To the design office,

We run the lifeguards on a long stretch of ocean beach and repair all our own equipment. Too often a guard swims out through surf to someone who only needs something to hold. We want a remote-controlled rescue buoy: a small powered craft that an operator drives out to the swimmer, and that people cling to while it brings them ashore. With the neighbouring services we would take 200 a year.

With no kit aboard it should reach 30 km/h, run for 33 minutes at full speed and answer its operator 700 m out. Six people must be able to hold on. Even holed and full of water it must give 356 N (80 lbf) of spare lift, and all of that may come on one handhold. It also carries up to 6.8 kg of our own kit, loaded ashore. Guards will throw it off piers 6 m high, and it must right itself. No finger may reach anything that turns, and swimmers shouldn't be thrown against anything hard.

One guard has to run with it, so we ask for 11.3 kg. The rack on our trucks takes 1,550 x 450 x 520 mm.

It lives in salt, sand and sun. The electrical equipment must meet IP67 to IEC 60529. Our cameras and voice units have 1/4-20 tripod threads, and our signal flags need a socket of 7 mm bore, 110 mm deep.

It should charge overnight without being opened. Our mechanics must be able to change whatever the sand wears with hand tools, without going inside the craft.

We understand that you have the usual resources of a marine equipment builder: laminating, machining, plastics moulding and forming, welding, casting, sewing, printing and electronics, in house or nearby.

Regards,
Head of equipment, beach rescue service

**Design reasoning**

**What has to float, and what has to plane**

Two requirements pull apart. At 30 km/h a boat that fits a 1,550 mm rack must plane, which needs a stiff, true bottom. The swimmers need something soft that still floats when the bottom is holed. One foam body would be soft but couldn't hold a planing surface or a shaft line. One closed shell would sink when cracked. So I make two: a rigid V-bottom hull for the machinery, and a foam float on its deck.

The float's volume follows from the flooded case. I expect the boat to weigh 13.2 kg, or 129 N. Lifting that and 356 N takes 485 / 9.81 = 49 litres. The float has 51 litres: a soft moulded skin 4 mm thick, poured full of rigid closed-cell foam of 30 kg/m3. With the foam high and the battery low, the boat should roll back upright. I estimate that its righting lever peaks at 27 mm with the kit aboard, which is the worse case.

The hull is 1,270 x 356 mm with 18 degrees of deadrise aft, sharpening forward. A flat bottom would plane more easily, but would slam after a 6 m drop, when it meets the water at 10.8 m/s. If the boat stops in 0.3 m, that is 6 / 0.3 = 20 g, and a 3.6 kg battery pushes with about 700 N. Four frames therefore stand under the battery tray, two stringers stiffen the bow panels, and the cells are bonded to their case.

**Thrust without a propeller**

I take drag at 35 km/h, for some margin on speed, as 0.3 of the weight: 39 N. An open propeller is ruled out by fingers. A guard of ten bars, 3 x 100 mm each, would add about 47 kPa x 0.003 m2 = 141 N at that speed, more than three times the hull's own drag. A water jet keeps the blades inside.

The jet leaves a 31 mm outlet, which is 755 mm2. For 39 N it must leave at 13.5 m/s, so the pump passes 10.2 l/s. A 48 mm impeller with a 24 mm hub does this near 18,000 rpm. That suits a motor of 850 rpm/V on 22.2 V directly, so there is no gear to seal. Two small jets could steer without a nozzle, but would double the parts that sand wears.

I expect 43 A at speed and 57 A when towing at a standstill. The motor gives 11.2 mN m per ampere above 3 A idle, so towing takes 0.60 N m against 0.64 rated. The controller is set to hold 60 A, because a full pack would otherwise push the motor past its rating. At the 1.0 N m peak, the shaft's 6 mm nose, counted as 5.5 mm for its flat, sees 31 MPa.

The pressure behind the impeller acts on its blades and its hub, and pushes it forward with up to 1.3 bar x 1,810 mm2 = 235 N. A sealed ball bearing, good for about 340 N along the shaft, takes this in an aluminium plate, and floats sideways there so that two ceramic journals alone guide the shaft. Unloaded on a full pack the motor turns at 25.2 x 850 = 21,400 rpm, only 3% under the bearing's 22,000. Motors can vary by more, so the controller must also cap the speed, which isn't in the model yet.

**Steering the jet**

A rudder would hang where the boat is dragged up the beach, so a nozzle swings 30 degrees each way. Turning the jet gives 10.2 x 13.5 x sin 30° = 69 N, about 22 mm behind the pivots: 1.5 N m. The nozzle's arm is 28 mm and the servo's horn 16 mm. At full lock the rod carries 62 N and the horn's lever has shrunk to 7.8 mm, so the servo gives about 0.5 N m against 0.9 rated. A rubber bellows seals the rod at the transom.

**Making 200 a year**

A glass laminate would suit the hull, but costs hours of lay-up each time. I form hull, deck and hatch from ASA sheet, which stands sunlight, over simple bucks. The topsides flare 7 degrees, which also releases them. Frames and trays are cut from ABS sheet; the frames are bonded in, and the trays are screwed to rails. Duct, pump housing, stator and nozzle are laser-sintered PA12: their curved passages would need costly moulds, and only the seats for bearings, seals and dowels, the ring sockets and the pivot holes need machining afterwards. The impeller is investment-cast in 316, and a turned 316 wear ring takes the sand. The shaft is turned and ground, and the aluminium parts are anodised. The float's skin needs one two-part mould. Cover, skirts and boot are coated cloth; bands and handles are polyester webbing.

Eight rubber grips hang on webbing, four a side. The float sits over the hatch coaming. Four self-locking fasteners of 1 kN each, a drawstring to two cleats and a laced bow boot hold it down. A strap under the hull would be simpler, but would cross the planing bottom.

**Power, water and wires**

The pack is 22.2 V, 26 Ah, in its own sealed case. It charges at 8 A through a capped socket on the transom, in a little over 26 / 8 = 3.3 hours. A transom button commands an electronic switch in the main lead. The leads from battery to controller are 16 mm2, so 57 A is 3.6 A/mm2, and their plugs latch by hand. Cooling water is tapped behind the impeller through four 1.6 mm holes, and runs through controller and motor jacket to the transom. A gantry over the shaft carries leads and hoses clear of coupling and linkage. The aerial stands on a riser from the deck, above the float.

**Building it and getting back in**

The frames go into the open hull first, all but the aft bulkhead. The drive is built on its duct at the bench, lowered in and bedded; the motor's cradle and the aft bulkhead follow it. Pump and nozzle follow from astern, then trays and electronics, and the deck is bonded on. The battery goes in through the 580 x 190 mm hatch, and the float and the whip aerial come last.

For worn pump parts, the mechanic undoes the rod's screw, two pivot screws and four pump screws. Stator, housing and ring then slide off aft, and one nut frees the impeller. The grate comes off with six screws from below.

**Against the brief**

The model that follows does not yet have the changes called for below. All of them must be in it before release.

- Mass, 11.3 kg: missed, at an estimated 13.2 kg with wiring. Battery and hull structure are where to look, but 33 minutes take 43 x 0.55 = 23.7 of the 26 Ah. Would the buyer carry 13.2 kg, plus the guard, foam covers and larger float called for below, or give up running time?
- Rack: met as drawn, at about 1,380 x 415 x 461 mm over nozzle, grips and aerial. The guard, foam covers and larger float must fit into what is left.
- 30 km/h: to be tested, since the drag is an assumption.
- 33 minutes: 26 Ah / 43 A gives 36 on a new, warm pack. At 80% of its capacity, the usual end of a pack's life, it gives 29, so the pack must grow or be changed while it still holds 23.7 Ah. To be tested cold and aged.
- 700 m: to be tested over waves.
- Six people: met, with eight grips.
- Bringing them ashore: not shown. I expect 126 N of pull at a standstill; the drag of six people has to be measured against it, at the lower power called for below.
- 356 N flooded: 500 N from the float less 129 N leaves 371 N. Kit that fills its bay takes 34 N and the sealed battery case gives back 23 N, so 360 N, without counting what the other parts displace. That is only 4 N to spare on an estimated weight, and denser kit takes more: to be measured on a flooded boat that has all the changes.
- 356 N on one handhold: a side handle's webbing, pulled at one end of its grip, sees nearly all of it on 16 x 1.5 mm, about 15 MPa, where polyester webbing bears over 100. The front and rear handles have much shorter seams, so all seams are to be pull-tested.
- 6.8 kg of kit: met only for dense kit. The bay under the float holds 3.3 litres, and the float must come off to load it. The bay must grow and open through the cover, and the float must grow as much, since each litre of empty, flooded bay costs about 10 N of lift; flooded lift and righting then have to be worked out again.
- 6 m drop and self-righting: to be tested.
- Fingers: met for the impeller from below, where the intake slots are 4 mm wide. Missed from astern: the blades lie about 100 mm inside the nozzle, behind seven vanes that let a finger through, and ISO 13857 asks for 120 mm behind a 34 mm round opening, and more for children. Closer vanes must stop a child's finger. Missed also for the steering nozzle, which swings in the open and can pinch. A guard that unscrews must keep fingers out of its swing; the rack leaves 1,550 - 1,380 = 170 mm for it and its foam. Where the jet leaves, the nozzle can still be touched, so the guard must clear it there by 25 mm at full lock, the usual gap against crushed fingers. Hair and fine weed can still pass the slots. A larger grate with slower inflow, a controller that stops at the first snag and less power while people hold on must together keep hair out of the blades, in a test on the boat itself; this will cost thrust.
- Soft to swimmers: met only for float and grips; hull, nozzle, cleats, fastener knobs, camera, voice unit and aerial are hard. Removable soft foam must cover the nozzle's guard and all the rest, and its mass has to be worked out. Only lens, loudspeaker, flag socket, planing bottom, the guard's underside and the transom's button, drain, charge socket and water outlet must stay bare, and there the miss remains. Would the buyer let these stay hard?
- IP67: most bought units are rated so or better, but motor, servo, aerial and the motor's bullet plugs carry no such rating. The plugs need sealing sleeves. They and our own cases are to be tested.
- Salt, sand and sun: not shown. The motor's painted shell, which sea water cools, and the cloth and webbing are to be tested in salt and sunlight, and the pump, shaft seals and cooling holes in sandy water.
- Tripod threads and flag socket: met, with 1/4-20 screws and a bore of 7 x 110 mm.
- Overnight charging, closed: met.
- Worn parts from outside with hand tools: met for grate, impeller, stator and nozzle, and for the ring, which is glued into its housing and changed with it. Missed for the shaft, whose set screws are inside the hull, and for its seals and fore journal, which sit there in a duct that is bedded in for good. The three must become a cartridge that draws out aft, which takes a new duct, coupling and thrust collar.
- 200 a year: the processes suit it, but the lid that shapes the poured core's underside has still to be designed.

I accept two more trade-offs. There is no reverse thrust; the motor only runs backwards to clear weed. How far the boat coasts towards a swimmer must therefore be measured. Changing a battery means lifting the float and undoing twelve hatch nuts, which is why it charges in place.

design.py (build123d, millimetres) builds the pieces and their assembly, and ends with product, the parts list, where each made piece names the folder of its shop programs. Its other words: bodies: what moves as one, the first standing still; joins: how the copies of a body hold; joints: a tree, each at 0 in the pose drawn; loops: pins that close a linkage; cables: drawn only; order: each copy with the way it comes from, and how far; show: about six seconds of the product at work; bends: pressed aside as the other moves; yearly: how many are made in a year; spec: the ratings, loads, sizes and flows of such a product; drives: what moves each axis; tools: tool points with their payload; balances: it walks, flies, swims or balances; harnesses: wires and cables with their ends, holds and runs, cut to length. Part 1 of 4:

FILE: design.py
"""Remote-controlled rescue buoy: a V-bottom jet boat under a cloth-covered foam float. X runs aft from the nose, Z up from the keel; port is -Y."""

from functools import cache
from math import asin, atan, cos, degrees, hypot, radians, sin, sqrt, tan

from build123d import *


LENGTH, BEAM = 1270, 356
BOW = 6  # the cloth nose stands this far ahead of the flange
STERN = BOW + LENGTH
SHEER = 133  # underside of the flange
HULL_WALL, FLANGE = 2.3, 12
SHOULDER, BOW_ARC = 520, 865  # in plan, the bow is an arc that runs into the parallel sides here
FLANGE_TIP_R, STEM_R, QUARTER_R = 17, 12, 66
FLARE, DEADRISE = 7, 18  # topsides and transom; bottom, aft
KEEL_R, CHINE_R = 14, 8
BOTTOM = [(-20, 158, 46), (34, 104, 46), (82, 64, 45), (158, 25, 41), (273, 5, 32), (400, 0, 23), (540, 0, DEADRISE), (600, 0, DEADRISE)]  # x, keel height, deadrise
DECK_WALL = 2.4
DECK_Z = SHEER + HULL_WALL
DECK_TOP = DECK_Z + DECK_WALL

# ---- Float, cover and webbing
CROWN = [(0, 141, 2), (33, 175, 2), (90, 213, 2.1), (157, 246, 2.2), (229, 277, 2.3), (296, 302, 2.4), (353, 316, 2.5), (455, 328, 2.6), (620, 334, 2.6), (700, 334, 2.6)]  # x, top, fullness
FLOAT_EASE = 0.6  # beyond the flange, all round
TAIL_LEAN, TAIL_R = 8, 65
FOAM_WALL, FOAM_PAD, PAD_MARGIN = 4, 13, 14  # a soft moulded skin, thicker under the fittings, poured full of buoyancy foam
CORE_DENSITY = 30  # kg/m3; skin and core are 51 litres, and still carry 450 N when the hull is flooded
CORE_EASE = 1.5  # round coaming and hatch
PAYLOAD_X, PAYLOAD_BAY = 860, (420, 180, 44)  # a bay in the foam, low on the hatch
WELL_X, WELL_SIZE = 538, (96, 44, 168)  # room for the slack of the camera's lead
CLOTH, WEBBING, TAPE = 0.6, 1.5, 1
TAIL_SEAM = 1170  # seam allowances are turned in and left undrawn
BOOT_END, SKIRT_LEAN = 272, 14
SKIRT_HEM = [(BOOT_END, 102), (310, 110), (377, 92), (452, 72), (SHOULDER, 67), (600, 67)]  # x, height of the lower edge
HEM_LEGS, HEM_R, HEM_WRAP, HEM_DROP = (38, 8), 2.3, 207, 3  # tape folded round the drawstring, which lies this far below the skirt's edge
DRAWSTRING = [(40, 129), (70, 129), (150, 128), (240, 125), (320, 118), (390, 98), (460, 77), (500, 66)]  # x and z, on the hull
GIRTH_W, GIRTH_START = 38, 3  # tapes inside the cover, from sheer to sheer
BAND_STEP = 2.5  # degrees between the sections of a band
# A band runs over the float from side to side. Rows: degrees up from the sheer, fore edge, aft edge; it is gathered where the black strap draws it in.
BANDS = {
    "front fore": [(9, 282, 316), (28, 312, 356), (48, 352, 378), (66, 353, 374), (90, 353, 374)],
    "front aft": [(21, 419, 456), (35, 396, 436), (48, 379, 406), (66, 396, 417), (90, 396, 417)],
    "rear fore": [(15, 870, 908), (26, 912, 956), (38, 950, 975), (58, 962, 983), (90, 969, 990)],
    "rear aft": [(9, 1041, 1078), (23, 1010, 1052), (38, 988, 1014), (58, 1005, 1026), (90, 1012, 1033)],
    "camera": [(54, 378, 383), (66, 375, 395), (90, 375, 395)],
    "pod": [(38, 976, 987), (58, 984, 1004), (90, 991, 1011)],
}
GRIP_D, GRIP_BORE, GRIP_L = 22, 16, 116
# A handle hangs from two stitch points (x, degrees) and swings out by an angle; its grip's middle lies (along, below) their middle, at a slant.
# Its ends lean along the bands that they are sewn to, or are box-stitched through cover and girth for a lap above and below the point.
HANDLES = {
    "front": dict(stitch=((300, 11), (435, 23)), swing=23, grip=(5, 66), slant=28, legs=(30, 36), lap=10, lean=(49, 7)),
    "side": dict(stitch=((494, 21.5), (634, 21.5)), swing=13, grip=(0, 77), slant=0, legs=(38, 38), lap=29, lean=(0, 0)),
    "rear": dict(stitch=((895, 17), (1056, 11)), swing=16, grip=(22, 58), slant=1, legs=(36, 36), lap=12, lean=(43, 39)),
}
SIDE_HANDLE_PITCH = 197
GIRTH_X = [x + shift for shift in (0, SIDE_HANDLE_PITCH) for x, _ in HANDLES["side"]["stitch"]] + [TAIL_SEAM]  # behind each end of the side handles, and the tail seam
BANDS |= {name: [(angle, x - GIRTH_W / 2, x + GIRTH_W / 2) for angle in (GIRTH_START, 90)] for name, x in (("fore girth", GIRTH_X[0]), ("girth", TAIL_SEAM))}
LACING_X, LACING_TOPS = (65, 126, 192, 260), (46, 350)
TAB_W, TAB_LEGS, TAB_R, TAB_WRAP, TAB_LAP = 18, (22.5, 20.5), 3, 195, 10
CORD_D, BOW_LINE_D, BOW_LOOP_AT = 4, 6, (150, -26)
BOW_LINE = [(175, -53, 55), (205, -87, 71), (240, -127, 88), (274, -144, 105), (318, -159, 126), (357, -169, 144)]
KEEPER_L, KEEPER_W, KEEPER_AT = 36, 10, (982, 38)
SNAP_X, SNAP_Z = (660, 1010), 84
HEM_L = sum(SNAP_X) - 2 * SHOULDER
SNAP_HOLE, STUD_PAD_D = 10, 32  # the studs lock, and let go only when their knobs are pulled

# ---- On top
CAMERA_X, CAMERA_Z, CAMERA_L, CAMERA_D = 390, 370, 100, 36
CAMERA_FOOT_X, POD_FOOT_X = 385, 1001
FOOT_L, FOOT_W, FOOT_T, FOOT_SCREWS = 24, 58, 4, 44
BACKING_T, BACKING_SINK = 5, 1
POD_X, POD_SIZE, POD_AERIAL_X, POD_AERIAL_TOP = 1011, (50, 36, 67), 1022, 461
CAMERA_SEAT, POD_SEAT = 351, 346  # each has a 1/4-20 tripod thread there
POD_RIM = 2  # the upright edge of the pod's overhanging seat
LEAD_X, LEAD_HOLE, LEAD_D = 562, 13, 4.6
MAST_X, MAST_D, MAST_TOP, WHIP_L, WHIP_RAKE = 587, 11, 346, 94, 14
STUB_X, STUB_D, STUB_TOP = 1106, 12, 372
POLE_HOLE, STUB_L, STUB_FIN = (7, 110), 120, (40, 2.5)  # its flange and fins are foamed into the float

# ---- Hatch
HATCH_X, HATCH_L, HATCH_W, HATCH_R = 930, 580, 190, 25  # the clear opening
COAMING_H, COAMING_RIM, FORM_DRAFT, FORM_R = 22, 24, 10, 5
HATCH_LAP, HATCH_CROWN, HATCH_WALL = 18, 12, 1.9
SPONGE, SPACER_L = 4.8, 3  # the screws clamp through spacers, which stop the gasket at 37% squeeze
SPACER_BORE, SPACER_SEAT = {3: 3.2, 4: 4.3}, {3: 6.2, 4: 7.6}  # by screw size; the hatch's gasket grips its spacers
RIM_Z = DECK_Z + COAMING_H  # underside of the rim
HATCH_Z = RIM_Z + DECK_WALL + SPACER_L
HATCH_TOP = HATCH_Z + HATCH_CROWN + HATCH_WALL
STUD_RING_T = 1.5
HATCH_STUDS = [(x, side * (HATCH_W + HATCH_LAP) / 2) for x in range(-250, 251, 125) for side in (-1, 1)] + [(end * (HATCH_L + HATCH_LAP) / 2, 0) for end in (-1, 1)]

# ---- Water jet
JET_Z = 44
IMPELLER_X, IMPELLER_L, IMPELLER_D, TIP_GAP = 1250, 40, 48, 0.3
HUB_D, HUB_NOSE_D, NUT_RECESS_D, NUT_RECESS = 24, 12, 20, 10
IMPELLER_PLAY, IMPELLER_MOUTH = 0.01, 8.4
BLADES, BLADE_PITCH = 3, 32  # 26 net of the blades' thickness: 126 N of pull at 17,400 rpm on 57 A; 39 N at 35 km/h on 43 A
BLADE_AT, BLADE_WRAP, BLADE_R, BLADE_ROOT, BLADE_TIP = 18, 110, 1, 2.5, 1.6  # thicknesses along the axis
BLADE_FORM = (0.55, 0.85, 1, 1, 1, 1, 1, 1, 1, 0.85, 0.55)  # share of that thickness, from the leading edge to the trailing edge
BLADE_L, BLADE_START = BLADE_PITCH * BLADE_WRAP / 360, (360 / BLADES - BLADE_WRAP) / 2
PUMP_BORE = IMPELLER_D + 2 * TIP_GAP
INTAKE_X, INTAKE_L = 1095, 120
PASSAGE = [(1084, -30, -4, 50, 6), (1120, -30, 16, 50, 8), (1150, -28, 34, 50, 12), (1180, -20, 51, 50, 17), (1200, -9, 60, 50, 20), (1215, 2, 65, 49, 22), (1230, 14, 67.5, 48, 23), (1246, 20.5, 67.5, 47, 23)]  # x, floor, roof, width, corner
DUCT_WALL, DUCT_BASE, DUCT_X, DUCT_HALF, DUCT_FLANGE_X = 3, 3, 1077, 51, 1235
GRATE_X, GRATE_L, GRATE_W, GRATE_T, GRATE_R = INTAKE_X + INTAKE_L / 2, 140, 78, 2, 8
GRATE_SLOTS, GRATE_GAP, GRATE_BAR, GRATE_KEEL = 3, 4, 3, 16  # slots a side
GRATE_ROWS, GRATE_TIE = 4, 4
GRATE_SCREWS = [(x, side * 33) for x in (1098, 1158, 1212) for side in (-1, 1)]
DUCT_SCREWS = [(x, side * 46) for x in (1084, 1128, 1180, 1229) for side in (-1, 1)]
PUMP_SCREWS = [(side * 29, up * 19) for side in (-1, 1) for up in (-1, 1)]
PUMP_FLANGE_D, PUMP_LUG_D, PUMP_GASKET = 64, 12, 1.5
SQUEEZED = 0.8  # what is left of a flat rubber gasket's thickness
RING_X, RING_L, RING_D = 1244, 48, 52
RING_SOCKET, RING_END_PLAY = RING_D + 0.05, 1.2  # the ring floats in the duct, so that the pump screws bear on the gasket alone
STATOR_X, STATOR_FLANGE, STATOR_WALL, VANES, OUTLET_D = 1288, 6, 3, 7, 31
STATOR_CONE = (24, 46, 56)  # the cone's start and end, and the outlet's end
TAP_Y, TAP_AT, TAP_D = 36, 16.5, 5.4  # gallery for the cooling water
STRAINER_HOLE, STRAINER_PITCH = 1.6, 2.5  # four holes in the stator's wall, swept by the jet
HOSE_POST, HOSE_POST_SIZE = (1184, 29), (9, 6, 76)  # the feed hose is tied to it
NIPPLE_L = 15
PIVOT_X, PIVOT_SEAT, PIVOT_D, PIVOT_L, PIVOT_PLAY = 1338, 26.5, 5, 8, 0.5
NOZZLE_BORE, NOZZLE_WALL = [(22.5, 6), (17, 26), (17, 42)], 2.5
STEER = 30  # the nozzle, each way

# ---- Shaft line
SHAFT_X, SHAFT_END, SHAFT_D, SHAFT_PLAY, FLAT = 1096, 1303, 8, 0.06, 1
NOSE_D, NOSE_FLAT = 6, 0.5  # the fore end passes the seals' lips without touching them
SEAT_PLAY = 0.02  # under coupling, collar and impeller
BODY_X, BODY_D = 1192, 10  # from here to the impeller, which bears on its end
TAIL_X, TAIL_D, THREAD_L = 1290, 6, 13
SADDLE_X, SADDLE_D, SEAL_D, SEAL_W = 1131, 24, 16, 7
JOURNAL_X, JOURNAL_D, TAIL_JOURNAL_D, JOURNAL_L = 1150, 14, 12, 10
GLUE_GAP = 0.05  # journals and dowels are bonded in with epoxy, as wet nylon swells and creeps
GREASE_X, GREASE_Z = (SADDLE_X + JOURNAL_X) / 2, JET_Z + 17
THRUST_X, THRUST_T, THRUST_W, THRUST_H, SPIGOT = 1111, 6, 78, 36, 3
THRUST_SCREWS = [(side * 33, up * 12) for side in (-1, 1) for up in (-1, 1)]
DOWELS = [(-33, 0), (33, 0)]
CHEEK_X, CHEEK_W = THRUST_X + THRUST_T, 12
BEARING_D, BEARING_H, BEARING_BORE, BEARING_RACE = 22, 7, 8, 12.5  # stainless 608-2RS, greased for life, 22,000 rpm
THRUST_POCKET, THRUST_RECESS = BEARING_D + 0.5, BEARING_H + 0.1  # the outer ring floats sideways: it takes the thrust, and the journals alone guide the shaft
THRUST_BORE, CAP_W, CAP_T = 18, 41, 2
COLLAR_X, COLLAR_L, COLLAR_D, COLLAR_FIT = CHEEK_X - THRUST_RECESS, 18, 17, 0.005  # the bearing's seat is k5
COLLAR_STEP, COLLAR_SCREW = (11.5, 10), 14  # the step bears on the inner ring: its diameter and end
COUPLING_X, COUPLING_L, COUPLING_D, COUPLING_HUB, COUPLING_SCREWS = 1076, 30, 20, 10, (5, 25)
SHAFT_FLATS = [  # start, length, distance from the axis
    *((x - 3, 6, NOSE_D / 2 - NOSE_FLAT) for x in (COUPLING_X + COUPLING_SCREWS[1], COLLAR_X + COLLAR_SCREW)),
    (IMPELLER_X, TAIL_X - IMPELLER_X, SHAFT_D / 2 - FLAT),
]
MOTOR_X, MOTOR_D, MOTOR_L, MOTOR_PILOT, MOTOR_PCD = 1068, 45, 100, 14, 30  # face: four M4 on 30
MOTOR_OUTLET = Location((0, 0, 6 - MOTOR_L), -30)
BELL_D, BELL_BORE, BELL_FLOOR, BELL_PCD, BELL_WINDOW, BELL_THREAD = 50, 38, 5, 44, (28, 9), 7
BELL_L = THRUST_X - MOTOR_X
BELL_WINDOW_AT = COUPLING_X + COUPLING_L / 2 - MOTOR_X
JACKET_X, JACKET_L, JACKET_D, JACKET_BORE, JACKET_ROOM = 1000, 62, 58, MOTOR_D + 0.2, 48.3
JACKET_GROOVES = [(3, 2.7), (9, 44), (56.3, 2.7)]  # start and width: O-ring, water, O-ring
JACKET_WAIST, JACKET_PORTS, JACKET_SEAT = (21, 20, 52), (14, 48), JACKET_D / 2 - 0.5
CRADLE_X, CRADLE_T, CRADLE_W = 1006, 8, 76  # under the jacket, which slides forward on it when the motor comes out

# ---- Steering
HORN, ARM, ROD_Z, ROD_D = 16, 28, 86, 3  # levers of servo and nozzle
HORN_SWING = round(degrees(asin(ARM * sin(radians(STEER)) / HORN)))
BUSH_D, BUSH_BORE, BELLOWS_L, BELLOWS_GRIP = 13, 10.6, 52, 0.4  # the rod wanders 3.4 sideways in the bush
SERVO_X, SERVO_Y = 1170, -HORN - ARM
SERVO_L, SERVO_W, SERVO_AXIS, SERVO_HOLES = 40.4, 20, 10.1, (49.5, 10)  # standard servo
SERVO_MIDDLE = SERVO_L / 2 - SERVO_AXIS
BALL_W, HORN_TOP, ROD_END_L, ROD_ENGAGED = 6, 17.4, 21, 8
SERVO_Z = ROD_Z - BALL_W / 2 - HORN_TOP
SERVO_PLATE, SERVO_POSTS = (86, 30, 3), [(-37, -2), (37, -2)]
ROD_L = PIVOT_X - SERVO_X - 2 * (ROD_END_L - ROD_ENGAGED)

# ---- Frames and trays
PLATE = 3
BULKHEAD_X, BULKHEAD_SILL = (540, 931), 60
STRINGER_Y, STRINGER_TOP = 72, [(170, 104), (400, 72), (BULKHEAD_X[0] - 0.2, 56)]  # they halve the bottom panels that slam
FLOOR_X, LIMBER_R = (-120, -40, 40, 120), 14  # frames under the battery tray, from its middle
RAIL_X, RAIL_L, RAIL_Y, RAIL_W, RAIL_TOP = 544, 690, 90, 8, 48
TRAY_TOP = RAIL_TOP + PLATE
TRAY_SCREWS, SHELF_SCREWS = (670, 748, 826, 904), (972, 1101, 1226)
CATCH_NECK, CATCH_HEAD, CATCH_H = 6, 12, 5.4  # the last screw lies under the deck and stays in: the shelf slides out from under its catch
TRAY_L, TRAY_W = 284, 196
SHELF_X, SHELF_L, SHELF_W, SHELF_Y = 964, 269, 80, 100
TIE_X = (700, 785, 870, 1060, 1150)  # three for the camera and aerial feed, two for the charge lead
STAND_T, STAND_TOP, STAND_BAR, STAND_REACH = 3, 128, 10, 60
PILOT_HOLE, PILOT_DEPTH = 2.3, 10  # for 2.9 mm tapping screws

# ---- Battery
BATTERY_X, TUB_L, TUB_W, TUB_H, TUB_R, TUB_WALL, TUB_DRAFT, TUB_FLANGE = 787, 250, 126, 67, 12, 2, 3, 14
TUB_SPREAD = round(TUB_H * tan(radians(TUB_DRAFT)), 1)
TUB_LIP_R = 3
TUB_PAD, PACK_PAD = 2, 6
TUB_FLOOR = TRAY_TOP + TUB_PAD + TUB_WALL
TUB_RIM = TUB_FLOOR + TUB_H
TUB_LID_Z = TUB_RIM + SPACER_L
TUB_SCREWS = [(x, side * 75) for x in (-120, -40, 40, 120) for side in (-1, 1)] + [(-137, 0), (137, 0)]
PACK_X, PACK_SIZE, MODULE_SIZE = 765, (200, 120, 65), (44, 116, 25)
CUSHION, CUSHION_Z = (90, 18, 3), 15  # sponge between the pack and the walls: length, width, corner
POLE_Y, POLE_Z, TERMINAL_X, FUSE_PITCH = 22, 97, 884, 30  # MIDI fuse
TERMINAL_Z = TUB_FLOOR + MODULE_SIZE[2]
BAR_W, BAR_T, BAR_R, WAVE_WASHER = 14, 2, 2, 0.5
STRAP_X, STRAP_W = (-80, 80), 25
CHOCK_L, CHOCK_PLAY = 30, 1
CHOCK_SECTION = [(0, 0), (9, 0), (9, 21), (6, 21), (0, 10)]  # outward and up; the slope leads the case home
LIFT_X, LIFT_W, LIFT_R = -40, 20, 10
LIFT_SCREWS = [(x, y) for x, y in TUB_SCREWS if x == LIFT_X]
LIFT_PATH = [(84, 0), (66, 0), (36, 21)]  # half of the handle, from its end: across and up

# ---- Electronics
CASE_L, CASE_W, CASE_H, CASE_WALL, CASE_RIM, CASE_R = 112, 80, 22, 2, 4.5, 6
CASE_GASKET, LID_STOP, LID_T, LID_RIB = 3, 2, 3, (2, 8)  # stops at the lid's corners hold the sponge at 33% squeeze
CASE_SCREWS, CASE_FEET, UNIT_FEET = (100, 68), (98, 44), (56, 44)
VOLTS = 22.2
BOARD_L, BOARD_W, BOARD_T, BOARD_R, BOARD_DROP, BOARD_SCREWS = 88, 66, 1.6, 3, 12, (78, 56)  # each board hangs under its lid
LID_Z = TRAY_TOP + CASE_H + LID_STOP + LID_T
SAFETY_X, CONTROL_X, CONTROLLER_X, RADIO_X = 1038, 1163, 1179, 1040
POWER_SOCKETS = [(-30, 16), (-30, -16), (30, 16), (30, -16)]  # battery plus and minus, controller plus and minus
SAFETY_SOCKETS, CONTROL_SOCKETS = [(9, -22), (-9, -22)], [(x, 22) for x in (-27, -9, 9, 27)]
M8_PINS = [(1.7, -0.5), (1.1, 1.45), (-1.7, -0.5), (-1.1, 1.45)]  # M8, four poles
CONTROLLER_SIZE, RADIO_SIZE = (72, 56, 38), (76, 56, 28)
RADIO_LINK, RADIO_VIDEO, RADIO_AERIAL = (22, 16), (12, 20), (-12, 20)
CONTROLLER_PORTS, CONTROLLER_LEADS = [(21, -16), (-19, -16)], [(12, 20), (12, 8)]  # water in and out; plus and minus
PLUG_Z, PLUG_REACH, SOCKET_FLANGE_D, SOCKET_GASKET = 17, 32, 22, 1.5
BARREL_D, BARREL_TOP, PLUG_SEAT, PLUG_PLAY, PLUG_LEAD_IN = 14, 15, 3, 0.2, 0.5  # a power plug slides over its socket's barrel, down to the flange
LATCH_R, LATCH_T, LATCH_W, LATCH_ROOT, LATCH_SLIT, LATCH_LIP = 9, 1.5, 5, 19, 0.8, 1.5  # its latch is an arm, lifted by the lip to unplug it
BARB, BARB_Z, BARB_PLAY = 0.6, 6, 0.2  # the barb drops into a groove round the barrel

# ---- Transom fittings (y, z)
SWITCH_AT = (62, 66)
CLEAT_AT, CLEAT_L, CLEAT_H, CLEAT_SCREWS = [(-84, 104), (84, 104)], 52, 14, 16
ROD_AT, OUTLET_AT, DRAIN_AT, CHARGE_AT = (-ARM, ROD_Z), (8, 112), (-48, 34), (-38, 114)
DRAIN_FLANGE, OUTLET_L, CHARGE_TAIL, SWITCH_TAIL = 3, 7, 16, 33

# ---- Breathers and the battery's charge socket
DECK_VENT_X, LID_VENT_AT, LID_CHARGE_AT = 520, (110, 0), (108, -44)
CHARGE_PLUG, CHARGE_PLUG_TURN = (23, 32), -25  # height and reach of its cable outlet

PITCH = {3: 0.5, 4: 0.7, 5: 0.8, 6: 1}
ABOVE = (Align.CENTER, Align.CENTER, Align.MIN)
BELOW = (Align.CENTER, Align.CENTER, Align.MAX)


# ---------------------------------------------------------------- Lines of hull and float
def faired(rows, x):
    """The values of a table at x, on a fair curve that never overshoots its rows."""
    if x >= rows[-1][0]:
        return rows[-1][1:]
    k = max(i for i, row in enumerate(rows) if row[0] <= x or i == 0)
    rates = [[(v - u) / (b[0] - a[0]) for u, v in zip(a[1:], b[1:])] for a, b in zip(rows, rows[1:])]
    slopes = [rates[0], *([2 * p * q / (p + q) if p * q > 0 else 0 for p, q in zip(a, b)] for a, b in zip(rates, rates[1:])), [0] * len(rates[0])]
    h = rows[k + 1][0] - rows[k][0]
    t = (x - rows[k][0]) / h
    return [(1 - t) ** 2 * ((1 + 2 * t) * a + t * h * p) + t * t * ((3 - 2 * t) * b + (t - 1) * h * q) for a, b, p, q in zip(rows[k][1:], rows[k + 1][1:], slopes[k], slopes[k + 1])]


def station(x, z=0):
    """The plane across the boat at x: its X is to starboard, its Y up, its Z aft."""
    return Plane((x, 0, z), (0, 1, 0), (1, 0, 0))


def starboard(plane):
    """The twin of a plane on the port side."""
    flip = lambda v: (v.X, -v.Y, v.Z)
    return Plane(flip(plane.origin), flip(plane.x_dir), flip(plane.z_dir))


def half_beam(x, inset=0):
    return BEAM / 2 - BOW_ARC + sqrt((BOW_ARC - inset) ** 2 - max(SHOULDER - x, 0) ** 2)


def plan(z, inset=0, tip=FLANGE_TIP_R):
    """The deck's outline at height z, drawn in by inset."""
    half, arc, aft, quarter = BEAM / 2 - inset, BOW_ARC - inset, STERN - inset, QUARTER_R - inset
    centre = Vector(SHOULDER, BEAM / 2 - BOW_ARC)
    nose = Vector(SHOULDER - sqrt((arc - tip) ** 2 - centre.Y**2), 0)
    blend = nose + (nose - centre).normalized() * tip
    with BuildSketch(Plane.XY.offset(z)) as outline:
        with BuildLine():
            ThreePointArc(blend, (nose.X - tip, 0), (blend.X, -blend.Y))
            for side in (1, -1):
                RadiusArc((blend.X, side * blend.Y), (SHOULDER, side * half), side * arc)
                Line((SHOULDER, side * half), (aft - quarter, side * half))
                RadiusArc((aft - quarter, side * half), (aft, side * (half - quarter)), side * quarter)
            Line((aft, half - quarter), (aft, quarter - half))
        make_face()
    return outline.sketch


def bottom_z(y, depth=0):
    """Height of the flat of the aft bottom at y, depth inside the outer skin."""
    return KEEL_R - (KEEL_R - depth) / cos(radians(DEADRISE)) + abs(y) * tan(radians(DEADRISE))


def vee(x, depth=0, half=200):
    """All that lies above the V bottom at x, depth inside the outer skin."""
    keel, deadrise = faired(BOTTOM, x)
    s, c = sin(radians(deadrise)), cos(radians(deadrise))
    rocker, r = faired(BOTTOM, x + 1)[0] - keel, KEEL_R - depth
    apex = keel + KEEL_R - (KEEL_R - depth * hypot(1, rocker * c)) / c
    blend, edge = apex + r * s * s / c, apex + half * s / c
    with BuildSketch(station(x)) as section:
        with BuildLine():
            ThreePointArc((-r * s, blend), (0, apex + r / c - r), (r * s, blend))
            Polyline((r * s, blend), (half, edge), (half, 400), (-half, 400), (-half, edge), (-r * s, blend))
        make_face()
    return section.sketch


@cache
def boat_form(depth, inset=FLANGE, flare=FLARE):
    """Flared sides over the V bottom, depth inside the outer skin; it runs on above the sheer."""
    with BuildPart() as form:
        loft([plan(z, inset + depth / cos(radians(flare)) + (SHEER - z) * tan(radians(flare)), STEM_R - depth) for z in (-10, SHEER + 30)], ruled=True)
        loft([vee(x, depth) for x in range(-20, STERN + 40, 40)], mode=Mode.INTERSECT)
        sides = [face for face in form.faces() if abs(face.normal_at().Z) < 0.45]
        rim = [edge for face in sides for edge in face.edges()]
        fillet([edge for edge in rim if edge.bounding_box().max.Z < SHEER + 25], CHINE_R - depth)
    return form.part


def girth(x, angle, grow=0):
    """A point of the float's section at x; the angle runs from the port sheer (0) over the top to starboard (180)."""
    top, full = faired(CROWN, x)
    rise = faired(CROWN, x + 1)[0] - top
    c, s = cos(radians(angle)), sin(radians(angle))
    r = (abs(c) ** full + abs(s) ** full) ** (-1 / full)
    return Vector(x, -half_beam(x, -FLOAT_EASE - grow) * r * c, SHEER + (top + grow * hypot(1, rise) - SHEER) * r * s)


def on_cover(x, angle, lift=0):
    """The plane that touches the cover there, lifted off it: X runs aft, Z out of the cloth."""
    aft = girth(x + 1, angle, CLOTH) - girth(x - 1, angle, CLOTH)
    over = girth(x, angle + 0.5, CLOTH) - girth(x, angle - 0.5, CLOTH)
    return Plane(girth(x, angle, CLOTH), aft, aft.cross(over)).offset(lift)


def on_crown(x, depth=0):
    return Pos(girth(x, 90)) * Pos(Z=-depth)


def on_boot(x, y, lift=0):
    """The plane that touches the boot's bottom there, with Z pointing out."""
    def point(u, v):
        keel, deadrise = faired(BOTTOM, u)
        return Vector(u, v, keel + KEEL_R * (1 - 1 / cos(radians(deadrise))) + abs(v) * tan(radians(deadrise)))

    aft, across = point(x + 1, y) - point(x, y), point(x, y + 1) - point(x, y)
    return Plane(point(x, y), aft, across.cross(aft)).offset(CLOTH + lift)


def float_section(x, grow):
    arch = [(p.Y, p.Z) for p in (girth(x, angle, grow) for angle in range(0, 181, 10))]
    with BuildSketch(station(x)) as section:
        with BuildLine():
            add(Edge.make_spline(arch, parameters=list(range(len(arch)))))
            Line(arch[-1], arch[0])
        make_face()
    return section.sketch


@cache
def float_form(grow, nose=1):
    """The float's outer body, grown all round."""
    tail = Plane((STERN + FLOAT_EASE, 0, SHEER), (0, 1, 0), (cos(radians(TAIL_LEAN)), 0, sin(radians(TAIL_LEAN)))).offset(grow)
    with BuildPart() as form:
        loft([float_section(x - grow, grow) for x in range(nose, STERN + 40, 30)])
        split(bisect_by=tail, keep=Keep.BOTTOM)
        fillet(form.faces().sort_by(Axis.X)[-1].edges().sort_by(Axis.Z)[-1], TAIL_R + grow)
    return form.part


def transom(y=0, z=JET_Z):
    """The transom's outer face there: X to starboard, Y up the transom, Z aft."""
    return Plane((STERN - FLANGE - (SHEER - z) * tan(radians(FLARE)), y, z), (0, 1, 0), (cos(radians(FLARE)), 0, -sin(radians(FLARE))))


def topside(x, side, inset=FLANGE, flare=FLARE, z=SNAP_Z):
    """The hull's parallel side there, with Z pointing out."""
    return Plane((x, side * (BEAM / 2 - inset - (SHEER - z) * tan(radians(flare))), z), (1, 0, 0), (0, side * cos(radians(flare)), -sin(radians(flare))))


def bottom(x, y):
    """The aft bottom's outer face there, with Z pointing out."""
    return Plane((x, y, bottom_z(y)), (1, 0, 0), (0, y / abs(y) * sin(radians(DEADRISE)), -cos(radians(DEADRISE))))


def hatch_outline(grow, z=0):
    with BuildSketch(Plane.XY.offset(z)) as outline:
        RectangleRounded(HATCH_L + 2 * grow, HATCH_W + 2 * grow, HATCH_R + grow)
    return outline.sketch


def buck(length, width, corner, height, grow=0, draft=FORM_DRAFT):
    """A drafted block with round edges, as sheet is formed over it; the sizes are those of its top."""
    spread = grow / cos(radians(draft)) + height * tan(radians(draft))
    with BuildPart() as block:
        with BuildSketch():
            RectangleRounded(length + 2 * spread, width + 2 * spread, corner + spread)
        extrude(amount=height + grow, taper=draft)
        fillet(block.edges().group_by(Axis.Z)[-1], FORM_R + grow)
    return block.part


def coaming(grow=0):
    return Pos(HATCH_X, 0, DECK_Z) * buck(HATCH_L + 2 * COAMING_RIM, HATCH_W + 2 * COAMING_RIM, HATCH_R + COAMING_RIM, COAMING_H, grow)


def hatch_crown(grow=0):
    return buck(HATCH_L - 10, HATCH_W - 10, HATCH_R, HATCH_CROWN, grow)


def turned(*profile):
    """A round body from its (radius, z) corners."""
    with BuildPart() as body:
        with BuildSketch(Plane.XZ):
            Polygon(*profile, align=None)
        revolve(axis=Axis.Z)
    return body.part


def drill_depth(size, thread):
    return round(thread + 3 * PITCH[size] + 0.3 * size, 1)


def drilled(d, depth):
    """A blind hole down from z = 0, to the tip of the drill."""
    return turned((0, 0), (d / 2, 0), (d / 2, 0.3 * d - depth), (0, -depth))


def tapped(size, thread):
    return drilled(size - PITCH[size], drill_depth(size, thread)) + turned((0, 0), (size / 2, 0), (size / 2, -thread), (0, -thread))


def hexagon(flats, z, height):
    with BuildPart() as body:
        with BuildSketch(Plane.XY.offset(z)):
            RegularPolygon(flats / 2, 6, major_radius=False)
        extrude(amount=height)
    return body.part


def corners(size):
    return [(a * size[0] / 2, b * size[1] / 2) for a in (-1, 1) for b in (-1, 1)]


def bolt_circle(diameter):
    return corners([diameter / sqrt(2)] * 2)


def jet(x):
    """The plane across the jet's axis at x. Round pieces of the jet are drawn along its Z."""
    return station(x, JET_Z)


def pole(side):
    """The outer face of the battery case's aft wall at a socket."""
    out = Vector(cos(radians(TUB_DRAFT)), 0, -sin(radians(TUB_DRAFT)))
    return Plane((BATTERY_X + TUB_L / 2 + (POLE_Z - TUB_FLOOR) * tan(radians(TUB_DRAFT)), side * POLE_Y, POLE_Z), (0, 1, 0), out).offset(TUB_WALL)


SNAP_STUDS = [topside(x, side) for side in (-1, 1) for x in SNAP_X]
SNAP_CAPS = [topside(x, side, -FLOAT_EASE, SKIRT_LEAN, SNAP_Z - 1) for side in (-1, 1) for x in SNAP_X]
FEET = [on_cover(x, 90) for x in (CAMERA_FOOT_X, POD_FOOT_X)]
TOP_HOLES = [(LEAD_X, LEAD_HOLE), (MAST_X, MAST_D + 2), (STUB_X, STUB_D + 1)]
HULL_HOLES = [  # the outer face at each hole, and its diameter
    *((plane, 4.5) for plane in SNAP_STUDS),
    *((transom(y + way * CLEAT_SCREWS / 2, z), 4.5) for y, z in CLEAT_AT for way in (-1, 1)),
    (transom(*SWITCH_AT), 16.2), (transom(*OUTLET_AT), 8.2), (transom(*DRAIN_AT), 14.2), (transom(*CHARGE_AT), 16.2),
    *((Plane(transom(y, z).origin, (0, 1, 0), (1, 0, 0)), d) for y, z, d in [(0, JET_Z, RING_D + 2), (TAP_Y, JET_Z, 4), (*ROD_AT, BUSH_D + 0.2), *((y, JET_Z + z, 4.5) for y, z in PUMP_SCREWS)]),
]


# ---------------------------------------------------------------- Hull, deck and hatch
def make_hull():
    with BuildPart() as hull:
        add(boat_form(0))
        split(bisect_by=Plane.XY.offset(SHEER + 1), keep=Keep.BOTTOM)
        extrude(plan(SHEER), HULL_WALL, dir=(0, 0, 1))
        add(boat_form(HULL_WALL), mode=Mode.SUBTRACT)
        with BuildSketch(Plane((GRATE_X, 0, -1))):
            RectangleRounded(GRATE_L + 1, GRATE_W + 1, GRATE_R)
        extrude(amount=30, mode=Mode.SUBTRACT)
        add([plane * Solid.make_cylinder(d / 2, 16, Plane.XY.offset(-8)) for plane, d in HULL_HOLES], mode=Mode.SUBTRACT)
        with Locations(*[bottom(x, y) for x, y in DUCT_SCREWS]):
            CounterSinkHole(3.4 / 2, 6.7 / 2, 4, 90)
    return hull.part


def make_deck():
    with BuildPart() as deck:
        extrude(plan(DECK_Z), DECK_WALL, dir=(0, 0, 1))
        add(coaming(DECK_WALL))
        add(coaming(), mode=Mode.SUBTRACT)
        extrude(Pos(HATCH_X, 0) * hatch_outline(0, RIM_Z - 1), 2 * DECK_WALL, mode=Mode.SUBTRACT)
        with Locations((LEAD_X, 0, DECK_TOP), (MAST_X, 0, DECK_TOP)):
            Hole(10.2 / 2)
        with Locations((DECK_VENT_X, 0, DECK_TOP)):
            Hole(12.2 / 2)
        with Locations((HATCH_X, 0, RIM_Z)), Locations(*HATCH_STUDS):
            Hole(5 / 2)
    return deck.part


def make_hatch():
    with BuildPart() as hatch:
        extrude(hatch_outline(HATCH_LAP), HATCH_WALL)
        add(hatch_crown(HATCH_WALL))
        add(hatch_crown(), mode=Mode.SUBTRACT)
        with Locations(*HATCH_STUDS):
            Hole(5 / 2)
    return hatch.part


def hatch_frame(thickness, hole):
    with BuildPart() as frame:
        extrude(hatch_outline(HATCH_LAP) - hatch_outline(0), thickness)
        with Locations(*HATCH_STUDS):
            Hole(hole / 2)
    return frame.part


def make_hatch_gasket():
    return hatch_frame(SPONGE, SPACER_SEAT[4])


def make_stud_ring():
    return hatch_frame(STUD_RING_T, 4)


# ---------------------------------------------------------------- Float, cover, straps and handles
@cache
def float_room():
    """The inside of the foam skin, which has pads under the fittings."""
    with BuildPart() as room:
        add(float_form(-FOAM_WALL, 30))
        for fore, aft in ((CAMERA_FOOT_X, CAMERA_FOOT_X), (LEAD_X, MAST_X), (POD_FOOT_X, STUB_X)):
            with BuildSketch(-on_cover((fore + aft) / 2, 90, -CLOTH)):
                RectangleRounded(aft - fore + FOOT_L + 2 * PAD_MARGIN, FOOT_W + 2 * PAD_MARGIN, PAD_MARGIN)
            extrude(amount=FOAM_PAD, taper=20, mode=Mode.SUBTRACT)
    return room.part


def float_pockets():
    """Seats for the backing plates."""
    with BuildPart() as pockets:
        for foot in FEET:
            with BuildSketch(foot.offset(-CLOTH - BACKING_SINK - BACKING_T)):
                Rectangle(FOOT_L + 1, FOOT_W + 1)
            extrude(amount=10, taper=12)
    return pockets.part


def make_float():
    with BuildPart() as foam:
        add(float_form(0))
        split(bisect_by=Plane.XY.offset(DECK_TOP))
        add(float_room(), mode=Mode.SUBTRACT)
        add(float_pockets(), mode=Mode.SUBTRACT)
        for x, d in TOP_HOLES:
            with Locations(girth(x, 90)):
                Hole(d / 2 + 1, 2 * FOAM_PAD)
    return foam.part


@cache
def make_float_core():
    """Buoyancy foam, poured into the upturned skin under a lid that shapes its underside."""
    with BuildPart() as core:
        add(float_room())
        split(bisect_by=Plane.XY.offset(DECK_TOP))
        add(coaming(DECK_WALL + CORE_EASE), mode=Mode.SUBTRACT)
        extrude(Pos(HATCH_X, 0) * hatch_outline(HATCH_LAP + CORE_EASE, DECK_TOP), HATCH_TOP + CORE_EASE - DECK_TOP, mode=Mode.SUBTRACT)
        add(Pos(PAYLOAD_X, 0, HATCH_TOP) * rounded_plate(*PAYLOAD_BAY, 20), mode=Mode.SUBTRACT)
        add(Pos(WELL_X, 0, DECK_TOP) * rounded_plate(*WELL_SIZE, 12), mode=Mode.SUBTRACT)
        with Locations((MAST_X, 0, DECK_TOP)):
            Cylinder(MAST_D + 2, 20, align=ABOVE, mode=Mode.SUBTRACT)
        for x, d in TOP_HOLES[:2]:
            with Locations(girth(x, 90)):
                Hole(d / 2 + 1)
        add(on_crown(STUB_X, FOAM_PAD) * flag_socket_form(), mode=Mode.SUBTRACT)
    return core.part


@cache
def cloth_skin():
    with BuildPart() as cloth:
        add(float_form(CLOTH))
        add(float_form(0), mode=Mode.SUBTRACT)
    return cloth.part


def make_cover():
    with BuildPart() as cover:
        add(cloth_skin())
        split(bisect_by=station(TAIL_SEAM), keep=Keep.BOTTOM)
        for x, d in TOP_HOLES:
            with Locations(girth(x, 90)):
                Hole(d / 2, 5)
        with Locations(*FEET), GridLocations(1, FOOT_SCREWS, 1, 2):
            Hole(5 / 2, 5)
    return cover.part


def make_tail_panel():
    with BuildPart() as panel:
        add(cloth_skin())
        split(bisect_by=station(TAIL_SEAM))
    return panel.part


def boot_form(grow=0):
    return boat_form(-0.1 - grow, 0.1 - FLOAT_EASE, SKIRT_LEAN)


def make_bow_boot():
    with BuildPart() as boot:
        with Locations((BOOT_END, 0, SHEER)):
            Box(2 * BOOT_END, BEAM, 2 * SHEER, align=(Align.MAX, Align.CENTER, Align.MAX))
        add(boot_form(CLOTH), mode=Mode.INTERSECT)
        add(boot_form(), mode=Mode.SUBTRACT)
    return boot.part


def skirt_inset(z):
    """The drawstring pulls the skirt in under the flange."""
    return (SHEER - z) * tan(radians(SKIRT_LEAN)) - FLOAT_EASE


def on_skirt(angle, z):
    """The plane that touches the inside of the port skirt or the boot; the angle is negative round the bow, positive round the quarter."""
    x, radius = (SHOULDER, BOW_ARC) if angle < 0 else (STERN - QUARTER_R, QUARTER_R)
    out = Vector(sin(radians(angle)), -cos(radians(angle)))
    return Plane(Vector(x, radius - BEAM / 2, z) + out * (radius - skirt_inset(z)), (-out.Y, out.X, 0), out - Vector(0, 0, tan(radians(SKIRT_LEAN))))


def skirt_planes(z=SHEER - 10):
    return [on_skirt(angle, z) for angle in (*range(-16, 0, 2), *range(0, 85, 7))]


@cache
def make_port_skirt():
    hem = SKIRT_HEM[-1][1]
    with BuildPart() as skirt:
        loft([plan(z, skirt_inset(z) - CLOTH) for z in (hem - 2, SHEER)], ruled=True)
        loft([plan(z, skirt_inset(z)) for z in (hem - 3, SHEER + 1)], ruled=True, mode=Mode.SUBTRACT)
        with BuildSketch(Plane.XZ.offset(BEAM / 2 - QUARTER_R + 2)):
            with BuildLine():
                Spline(*SKIRT_HEM[:-1], tangents=((1, 1), (1, 0)))
                Polyline(SKIRT_HEM[-2], (STERN + 5, hem), (STERN + 5, SHEER + 5), (BOOT_END, SHEER + 5), SKIRT_HEM[0])
            make_face()
        extrude(amount=QUARTER_R + 5, dir=(0, -1, 0), mode=Mode.INTERSECT)
        with Locations(*SNAP_CAPS[:2]):
            Hole(SNAP_HOLE / 2, 3)
    return skirt.part


def make_starboard_skirt():
    return mirror(make_port_skirt(), Plane.XZ)


def folded_tape(width, legs, radius, wrap, thickness):
    """Tape folded back on itself about a line above the X axis; its first leg lies on z = 0."""
    with BuildPart() as tape:
        with BuildSketch(Plane.YZ):
            with BuildLine():
                leg = Line((-legs[0], thickness / 2), (0, thickness / 2))
                fold = JernArc(leg @ 1, leg % 1, radius + thickness / 2, wrap)
                PolarLine(fold @ 1, legs[1], direction=fold % 1)
            trace(line_width=thickness)
        extrude(amount=width / 2, both=True)
    return tape.part


def hem_plane(side):
    """Inside the skirt, midway between the studs: Y points down the cloth, and Z out."""
    skirt = topside(sum(SNAP_X) / 2, side, -FLOAT_EASE, SKIRT_LEAN, SKIRT_HEM[-1][1] - HEM_DROP)
    return Plane(skirt.origin, (side, 0, 0), skirt.z_dir).offset(-TAPE)


def hem_holes():
    return [tuple(hem_plane(1).to_local_coords(cap.origin))[:2] for cap in SNAP_CAPS[2:]]


def make_hem():
    """Binds the skirt's edge, carries the drawstring and doubles the cloth at the studs."""
    with BuildPart() as hem:
        add(folded_tape(HEM_L, HEM_LEGS, HEM_R, HEM_WRAP, TAPE))
        with Locations(*hem_holes()):
            Hole(SNAP_HOLE / 2)
    return hem.part


def band_planes(name, lift=0):
    """Where a band lies on the cover, and its width there."""
    rows = BANDS[name]
    start = rows[0][0]
    count = 4 * round((90 - start) / BAND_STEP / 2)
    for k in range(count + 1):
        angle = start + (180 - 2 * start) * k / count
        fore, aft = faired(rows, min(angle, 180 - angle))
        plane = on_cover((fore + aft) / 2, angle, lift)
        yield plane, (aft - fore) / plane.x_dir.X


def band(name, foot=None, thickness=WEBBING, lift=0):
    sections = [[plane.from_local_coords((side * width / 2, 0, z)) for side, z in ((-1, 0), (1, 0), (1, thickness), (-1, thickness))] for plane, width in band_planes(name, lift)]
    selvedges = [Edge.make_spline(list(points), parameters=list(range(len(points)))) for points in zip(*sections)]
    sides = [Face.make_surface_from_curves(selvedges[k - 1], selvedges[k]) for k in range(4)]
    with BuildPart() as webbing:
        add(Solid(Shell(sides + [Face(Wire.make_polygon(sections[end])) for end in (0, -1)])))
        if foot:
            with Locations(foot), GridLocations(1, FOOT_SCREWS, 1, 2):
                Hole(5 / 2, 5)
    return webbing.part


def make_front_fore_band():
    return band("front fore")


def make_front_aft_band():
    return band("front aft")


def make_rear_fore_band():
    return band("rear fore")


def make_rear_aft_band():
    return band("rear aft")


def make_camera_strap():
    return band("camera", FEET[0])


def make_pod_strap():
    return band("pod", FEET[1])


def make_fore_girth():
    return band("fore girth", thickness=TAPE, lift=-CLOTH - TAPE)


def make_girth():
    return band("girth", thickness=TAPE, lift=-CLOTH - TAPE)


def handle_plane(name):
    """The plane in which a port handle hangs, and the distance between its stitches."""
    fore, aft = (on_cover(x, angle, 0.1 if name == "side" else WEBBING + 0.1).origin for x, angle in HANDLES[name]["stitch"])
    upright = Plane((fore + aft) / 2, aft - fore, (aft - fore).cross(Vector(0, 0, 1)))
    return Plane(upright.location * Rot(X=-HANDLES[name]["swing"])), (aft - fore).length


def grip_place(name):
    along, below = HANDLES[name]["grip"]
    return Location((along, -below, 0), HANDLES[name]["slant"])


def handle(name):
    span, lap = handle_plane(name)[1], HANDLES[name]["lap"]
    outer, inner, half = [], [], GRIP_BORE / 2 + 0.1
    for end, width, lean in zip((-1, 1), HANDLES[name]["legs"], HANDLES[name]["lean"]):
        at = lambda past, up: tuple((grip_place(name) * Pos(end * (GRIP_L / 2 + past), up)).position)[:2]
        leg = lambda x: [(end * (x - lap * tan(radians(lean))), lap), *[(end * x, 0)] * bool(lean), (end * x, at(0, 0)[1] * 0.35)]
        outer += [*leg((span + width) / 2), at(18, 3), at(9, -half)][::-end]
        inner += [*leg((span - width) / 2), at(2.5, GRIP_D / 2 + 1), at(2.5, half)][::-end]
    with BuildPart() as loop:
        with BuildSketch() as outline:
            Polygon(*outer, *inner[::-1], align=None)
            for points, radius in ((outer[1:-1], 9), (inner[len(inner) // 2 - 1 :][:2], 2.5)):
                fillet([v for v in outline.vertices() if any(hypot(v.X - x, v.Y - y) < 0.01 for x, y in points)], radius)
        extrude(amount=WEBBING)
    return loop.part


def make_front_handle():
    return handle("front")


def make_side_handle():
    return handle("side")


def make_rear_handle():
    return handle("rear")


def make_grip():
    with BuildPart() as grip:
        Cylinder(GRIP_D / 2, GRIP_L)
        Hole(GRIP_BORE / 2)
    return grip.part


def make_lacing_tab():
    """The lacing runs through its fold."""
    return folded_tape(TAB_W, TAB_LEGS, TAB_R, TAB_WRAP, WEBBING)


def make_strap_keeper():
    with BuildPart() as keeper:
        Box(KEEPER_L, KEEPER_W, WEBBING, align=ABOVE)
    return keeper.part


def make_backing_plate():
    with BuildPart() as plate:
        with BuildSketch():
            RectangleRounded(FOOT_L, FOOT_W, 6)
        extrude(amount=BACKING_T)
        with GridLocations(1, FOOT_SCREWS, 1, 2):
            Hole(4 / 2)
    return plate.part


def accessory_base(foot, x, seat, sections, rim=0):
    """A foot that is bolted through the webbing, and a stem that rises through (z, length, width) to the seat, or to its upright rim."""
    with BuildPart() as base:
        with BuildSketch(foot.offset(WEBBING)):
            RectangleRounded(FOOT_L, FOOT_W, 8)
        extrude(amount=FOOT_T)
        with BuildSketch(foot.offset(WEBBING + 1)):
            RectangleRounded(FOOT_L - 1, 30, 9)
        for z, length, width in sections:
            with BuildSketch(Plane((x, 0, z))):
                RectangleRounded(length, width, 0.45 * min(length, width))
        loft()
        if rim:
            extrude(base.faces().sort_by(Axis.Z)[-1], rim)
        with Locations(foot), GridLocations(1, FOOT_SCREWS, 1, 2):
            Hole(4.5 / 2, 10)
        with Locations((tripod_x(foot), 0, seat)):
            Hole(6.6 / 2)
            with Locations((0, 0, -3)):
                Cylinder(10.5 / 2, 40, align=BELOW, mode=Mode.SUBTRACT)
    return base.part


def tripod_x(foot):
    return foot.origin.X + 3


def make_camera_post():
    return accessory_base(FEET[0], CAMERA_X - 1, CAMERA_SEAT, [(CAMERA_SEAT - 11, 22, 22), (CAMERA_SEAT, 17, 17)])


def make_pod_base():
    return accessory_base(FEET[1], POD_X - 2, POD_SEAT, [(POD_SEAT - POD_RIM, 40, 30)], POD_RIM)


def flag_socket_form():
    """The top of its flange is z = 0."""
    top, (span, wall) = STUB_TOP - CROWN[-1][1] + FOAM_PAD, STUB_FIN
    with BuildPart() as form:
        Cylinder(span / 2, wall, align=BELOW)
        Box(span, wall, STUB_L - top, align=BELOW)
        Box(wall, span, STUB_L - top, align=BELOW)
        Cylinder(span / 2, STUB_L, align=BELOW, mode=Mode.INTERSECT)
        with Locations((0, 0, top)):
            Cylinder(STUB_D / 2, STUB_L, align=BELOW)
        fillet(form.edges().group_by(Axis.Z)[-1], 1)
    return form.part


def make_flag_socket():
    with BuildPart() as socket:
        add(flag_socket_form())
        with Locations(socket.faces().sort_by(Axis.Z)[-1].center()):
            Hole(POLE_HOLE[0] / 2, POLE_HOLE[1])
    return socket.part


def make_cleat():
    with BuildPart() as cleat:
        with BuildSketch():
            SlotOverall(CLEAT_SCREWS + 16, 15)
        extrude(amount=3)
        with BuildSketch():
            SlotOverall(CLEAT_SCREWS + 9, 9)
        extrude(amount=CLEAT_H - 2)
        with BuildSketch(Plane.XY.offset(CLEAT_H - 6)) as horns:
            Polygon((-CLEAT_L / 2, -3), (0, -7.5), (CLEAT_L / 2, -3), (CLEAT_L / 2, 3), (0, 7.5), (-CLEAT_L / 2, 3), align=None)
            fillet(horns.vertices().filter_by(lambda v: abs(v.X) < 1), 60)
            fillet(horns.vertices().filter_by(lambda v: abs(v.X) > CLEAT_L / 2 - 1), 3)
        extrude(amount=6)
        fillet(cleat.edges().group_by(Axis.Z)[-1], 2)
        with GridLocations(CLEAT_SCREWS, 1, 2, 1):
            Hole(4.5 / 2)
    return cleat.part


# ---------------------------------------------------------------- Water jet
def pump_outline(diameter=PUMP_FLANGE_D):
    """A round flange with a lug each side for two screws; the starboard one holds the cooling gallery."""
    with BuildSketch() as outline:
        Circle(diameter / 2)
        y, z = PUMP_SCREWS[-1]
        RectangleRounded(2 * y + PUMP_LUG_D, 2 * z + PUMP_LUG_D, PUMP_LUG_D / 2)
        with Locations((TAP_Y, 0)):
            Circle(PUMP_LUG_D / 2)
    return outline.sketch


def passage(grow=0):
    with BuildPart() as water:
        for x, floor, roof, width, corner in PASSAGE:
            with BuildSketch(station(x, (floor + roof) / 2)):
                RectangleRounded(width + 2 * grow, roof - floor + 2.3 * grow, corner + grow)
        loft()
    return water.part

def make_intake_duct():
    inside_transom = transom().offset(-HULL_WALL)
    inserts = [bottom(x, y).offset(-HULL_WALL) for x, y in GRATE_SCREWS + DUCT_SCREWS]
    posts = [(SERVO_X + SERVO_MIDDLE + x, SERVO_Y + y, SERVO_Z - SERVO_PLATE[2]) for x, y in SERVO_POSTS]
    with BuildPart() as duct:
        extrude(jet(DUCT_FLANGE_X) * pump_outline(), 30)
        split(bisect_by=inside_transom, keep=Keep.BOTTOM)
        extrude(vee(DUCT_X, 0, DUCT_HALF) - vee(DUCT_X, HULL_WALL + DUCT_BASE), DUCT_FLANGE_X + 3 - DUCT_X, dir=(1, 0, 0))
        add(passage(DUCT_WALL))
        with Locations((CHEEK_X, 0, 0)), GridLocations(1, THRUST_W - CHEEK_W, 1, 2):  # cheeks for the thrust plate
            Box(SADDLE_X + 6 - CHEEK_X, CHEEK_W, JET_Z + THRUST_H / 2, align=(Align.MIN, Align.CENTER, Align.MIN))
        with Locations((SADDLE_X, 0, 0)):  # webs under the saddle
            Box(6, THRUST_W, JET_Z + 6, align=(Align.MIN, Align.CENTER, Align.MIN))
            Box(36, 8, JET_Z, align=(Align.MIN, Align.CENTER, Align.MIN))
        with Locations(*posts):
            Cylinder(5, SERVO_Z - 10, align=BELOW)
        add(Pos(*HOSE_POST) * rounded_plate(*HOSE_POST_SIZE, 2))
        with Locations(*[plane.offset(-1) for plane in inserts]):
            Cylinder(4.5, 9.5, align=BELOW)
        extrude(vee(DUCT_X - 1, HULL_WALL), STERN - DUCT_X, dir=(1, 0, 0), mode=Mode.INTERSECT)
        add(passage(), mode=Mode.SUBTRACT)
        add(jet(0) * turned((0, SADDLE_X), (SADDLE_D / 2, SADDLE_X), (SADDLE_D / 2, JOURNAL_X), (10, JOURNAL_X + 14), (6, JOURNAL_X + 36), (0, JOURNAL_X + 36)))
        with Locations((GREASE_X, 0, GREASE_Z)):
            Cylinder(4.5, 7, align=BELOW)
            CounterBoreHole(3.2 / 2, 4 / 2, 6.5, 11)
        seal, journal, free = SEAL_D / 2, (JOURNAL_D + GLUE_GAP) / 2, SHAFT_D / 2 + 0.5
        bores = [(seal + 0.5, SADDLE_X), (seal, SADDLE_X + 0.5), (seal, JOURNAL_X), (journal, JOURNAL_X), (journal, JOURNAL_X + JOURNAL_L), (free, JOURNAL_X + JOURNAL_L + 1.4), (free, JOURNAL_X + 40)]
        add(jet(0) * turned((0, SADDLE_X), *bores, (0, JOURNAL_X + 40)), mode=Mode.SUBTRACT)
        with Locations(jet(RING_X - RING_END_PLAY)):
            Cylinder(RING_SOCKET / 2, 20, align=ABOVE, mode=Mode.SUBTRACT)
        with Locations(jet(DUCT_FLANGE_X + 2.5)), Locations(*PUMP_SCREWS):
            Cylinder(5 / 2, 20, align=ABOVE, mode=Mode.SUBTRACT)
        with Locations(jet(DUCT_FLANGE_X)), Locations((TAP_Y, 0)):
            Cylinder(6 / 2, 6.5, align=ABOVE, mode=Mode.SUBTRACT)
            Cylinder(4.2 / 2, 20, align=ABOVE, mode=Mode.SUBTRACT)
        with Locations(jet(CHEEK_X)):
            with Locations(*THRUST_SCREWS):
                Cylinder(5 / 2, 10, align=ABOVE, mode=Mode.SUBTRACT)
            with Locations(*DOWELS):
                Cylinder((3 + GLUE_GAP) / 2, 7, align=ABOVE, mode=Mode.SUBTRACT)
        with Locations(*inserts, *posts):
            Cylinder(4 / 2, 8.5, align=BELOW, mode=Mode.SUBTRACT)
    return duct.part


def grate_slots():
    """Distances of the slots from the keel, along the bottom."""
    return [side * ((GRATE_KEEL + GRATE_GAP) / 2 + k * (GRATE_GAP + GRATE_BAR)) for side in (-1, 1) for k in range(GRATE_SLOTS)]


def grate_girth(y):
    """Distance from the keel to the point of the bottom at y, as on the flat grate."""
    turn = radians(DEADRISE)
    return y / abs(y) * ((abs(y) - KEEL_R * sin(turn)) / cos(turn) + turn * (KEEL_R - HULL_WALL + GRATE_T / 2))


def grate_blank():
    pitch = (INTAKE_L + GRATE_TIE) / GRATE_ROWS
    with BuildSketch() as blank:
        RectangleRounded(GRATE_L, 2 * grate_girth(GRATE_W / 2), GRATE_R)
        with Locations(*[(0, y) for y in grate_slots()]), GridLocations(pitch, 1, GRATE_ROWS, 1):
            SlotOverall(pitch - GRATE_TIE, GRATE_GAP, mode=Mode.SUBTRACT)
    return blank.sketch


def make_grate():
    y = GRATE_SCREWS[-1][1]
    panel = bottom(GRATE_X, y).offset(GRATE_T - HULL_WALL)
    bend = Plane((0, 0, KEEL_R), (1, 0, 0), (0, cos(radians(DEADRISE)), sin(radians(DEADRISE))))
    with BuildPart() as grate:
        extrude(panel * Pos(0, grate_girth(y)) * grate_blank(), -GRATE_T)
        split(bisect_by=bend)
        with BuildSketch(Plane.XZ), Locations((GRATE_X, HULL_WALL - GRATE_T / 2)):
            Rectangle(GRATE_L, GRATE_T)
        revolve(axis=Axis((0, 0, KEEL_R), (1, 0, 0)), revolution_arc=DEADRISE)
        mirror(about=Plane.XZ)
        with Locations(*[bottom(x, y).offset(GRATE_T - HULL_WALL) for x, y in GRATE_SCREWS]):
            CounterSinkHole(3.4 / 2, 6.1 / 2, 3, 90)
    return grate.part


def make_pump_gasket():
    with BuildPart() as gasket:
        extrude(pump_outline(), PUMP_GASKET)
        Hole(RING_D / 2 + 0.5)
        with Locations(*PUMP_SCREWS, (TAP_Y, 0)):
            Hole(5 / 2)
    return gasket.part


def make_pump_housing():
    seat = transom().offset(PUMP_GASKET * SQUEEZED)
    with BuildPart() as housing:
        extrude(jet(RING_X) * pump_outline(), 18)
        extrude(jet(STATOR_X) * pump_outline(), -4)
        with BuildSketch(jet(RING_X)):  # barrel, screw sleeves and gallery
            Circle(RING_D / 2 + 3)
            for y, z in [*PUMP_SCREWS, (TAP_Y, 0)]:
                SlotCenterPoint((0.85 * y, 0.85 * z), (y, z), 9)
        extrude(amount=STATOR_X - RING_X)
        split(bisect_by=seat)
        with Locations(jet(STATOR_X)):
            CounterSinkHole(RING_D / 2 + 0.2, RING_D / 2 + 0.7, counter_sink_angle=90)
            with Locations(*PUMP_SCREWS):
                Hole(4.5 / 2)
            with Locations((TAP_Y, 0)):
                Hole(4 / 2)
    return housing.part


def make_wear_ring():
    with BuildPart() as ring:
        Cylinder(RING_D / 2, RING_L, align=ABOVE)
        chamfer(ring.edges().filter_by(GeomType.CIRCLE), 0.4)
        Hole(PUMP_BORE / 2)
    return ring.part


def d_bore(play):
    with BuildSketch() as bore:
        Circle(SHAFT_D / 2 + play)
        with Locations((0, SHAFT_D - FLAT + play)):
            Rectangle(SHAFT_D, SHAFT_D, mode=Mode.SUBTRACT)
    return bore.sketch


def helicoid(section):
    """A solid along one blade's helix; section gives its radial cut from the blade's height and share of thickness."""
    with BuildPart() as solid:
        for k, share in enumerate(BLADE_FORM):
            along = k / (len(BLADE_FORM) - 1)
            with BuildSketch(Plane.XZ.rotated((0, 0, BLADE_WRAP * along))):
                add(section(BLADE_AT + BLADE_L * along, share))
        loft()
    return solid.part


def blade_section(z, share):
    hub, tip, root = HUB_D / 2, IMPELLER_D / 2 + 1, share * BLADE_ROOT / 2
    half = [(hub - 1, root + BLADE_R), (hub - 0.1, root + BLADE_R), (hub + 0.2, root), (tip, share * BLADE_TIP / 2)]
    with BuildSketch() as blade:
        Polygon(*[(r, z - h) for r, h in half], *[(r, z + h) for r, h in half[::-1]], align=None)
        fillet(blade.vertices().group_by(Axis.X)[2], BLADE_R)
    return blade.sketch


def impeller_form(diameter):
    """Hub and right-hand blades, which don't overlap, so that the wax leaves a plain die."""
    with BuildPart() as form:
        add(turned((0, 0), (HUB_NOSE_D / 2, 0), (HUB_D / 2, BLADE_AT - 2), (HUB_D / 2, IMPELLER_L), (0, IMPELLER_L)))
        with PolarLocations(0, BLADES, BLADE_START):
            add(helicoid(blade_section))
        Cylinder(diameter / 2, 3 * IMPELLER_L, mode=Mode.INTERSECT)
    return form.part


def make_impeller():
    """It turns anticlockwise as seen from the motor."""
    with BuildPart() as impeller:
        add(impeller_form(IMPELLER_D))
        extrude(d_bore(IMPELLER_PLAY), IMPELLER_L, mode=Mode.SUBTRACT)
        Cone(IMPELLER_MOUTH / 2, 0, IMPELLER_MOUTH / 2, align=ABOVE, mode=Mode.SUBTRACT)
        with Locations((0, 0, IMPELLER_L)):
            Hole(NUT_RECESS_D / 2, NUT_RECESS)
    return impeller.part
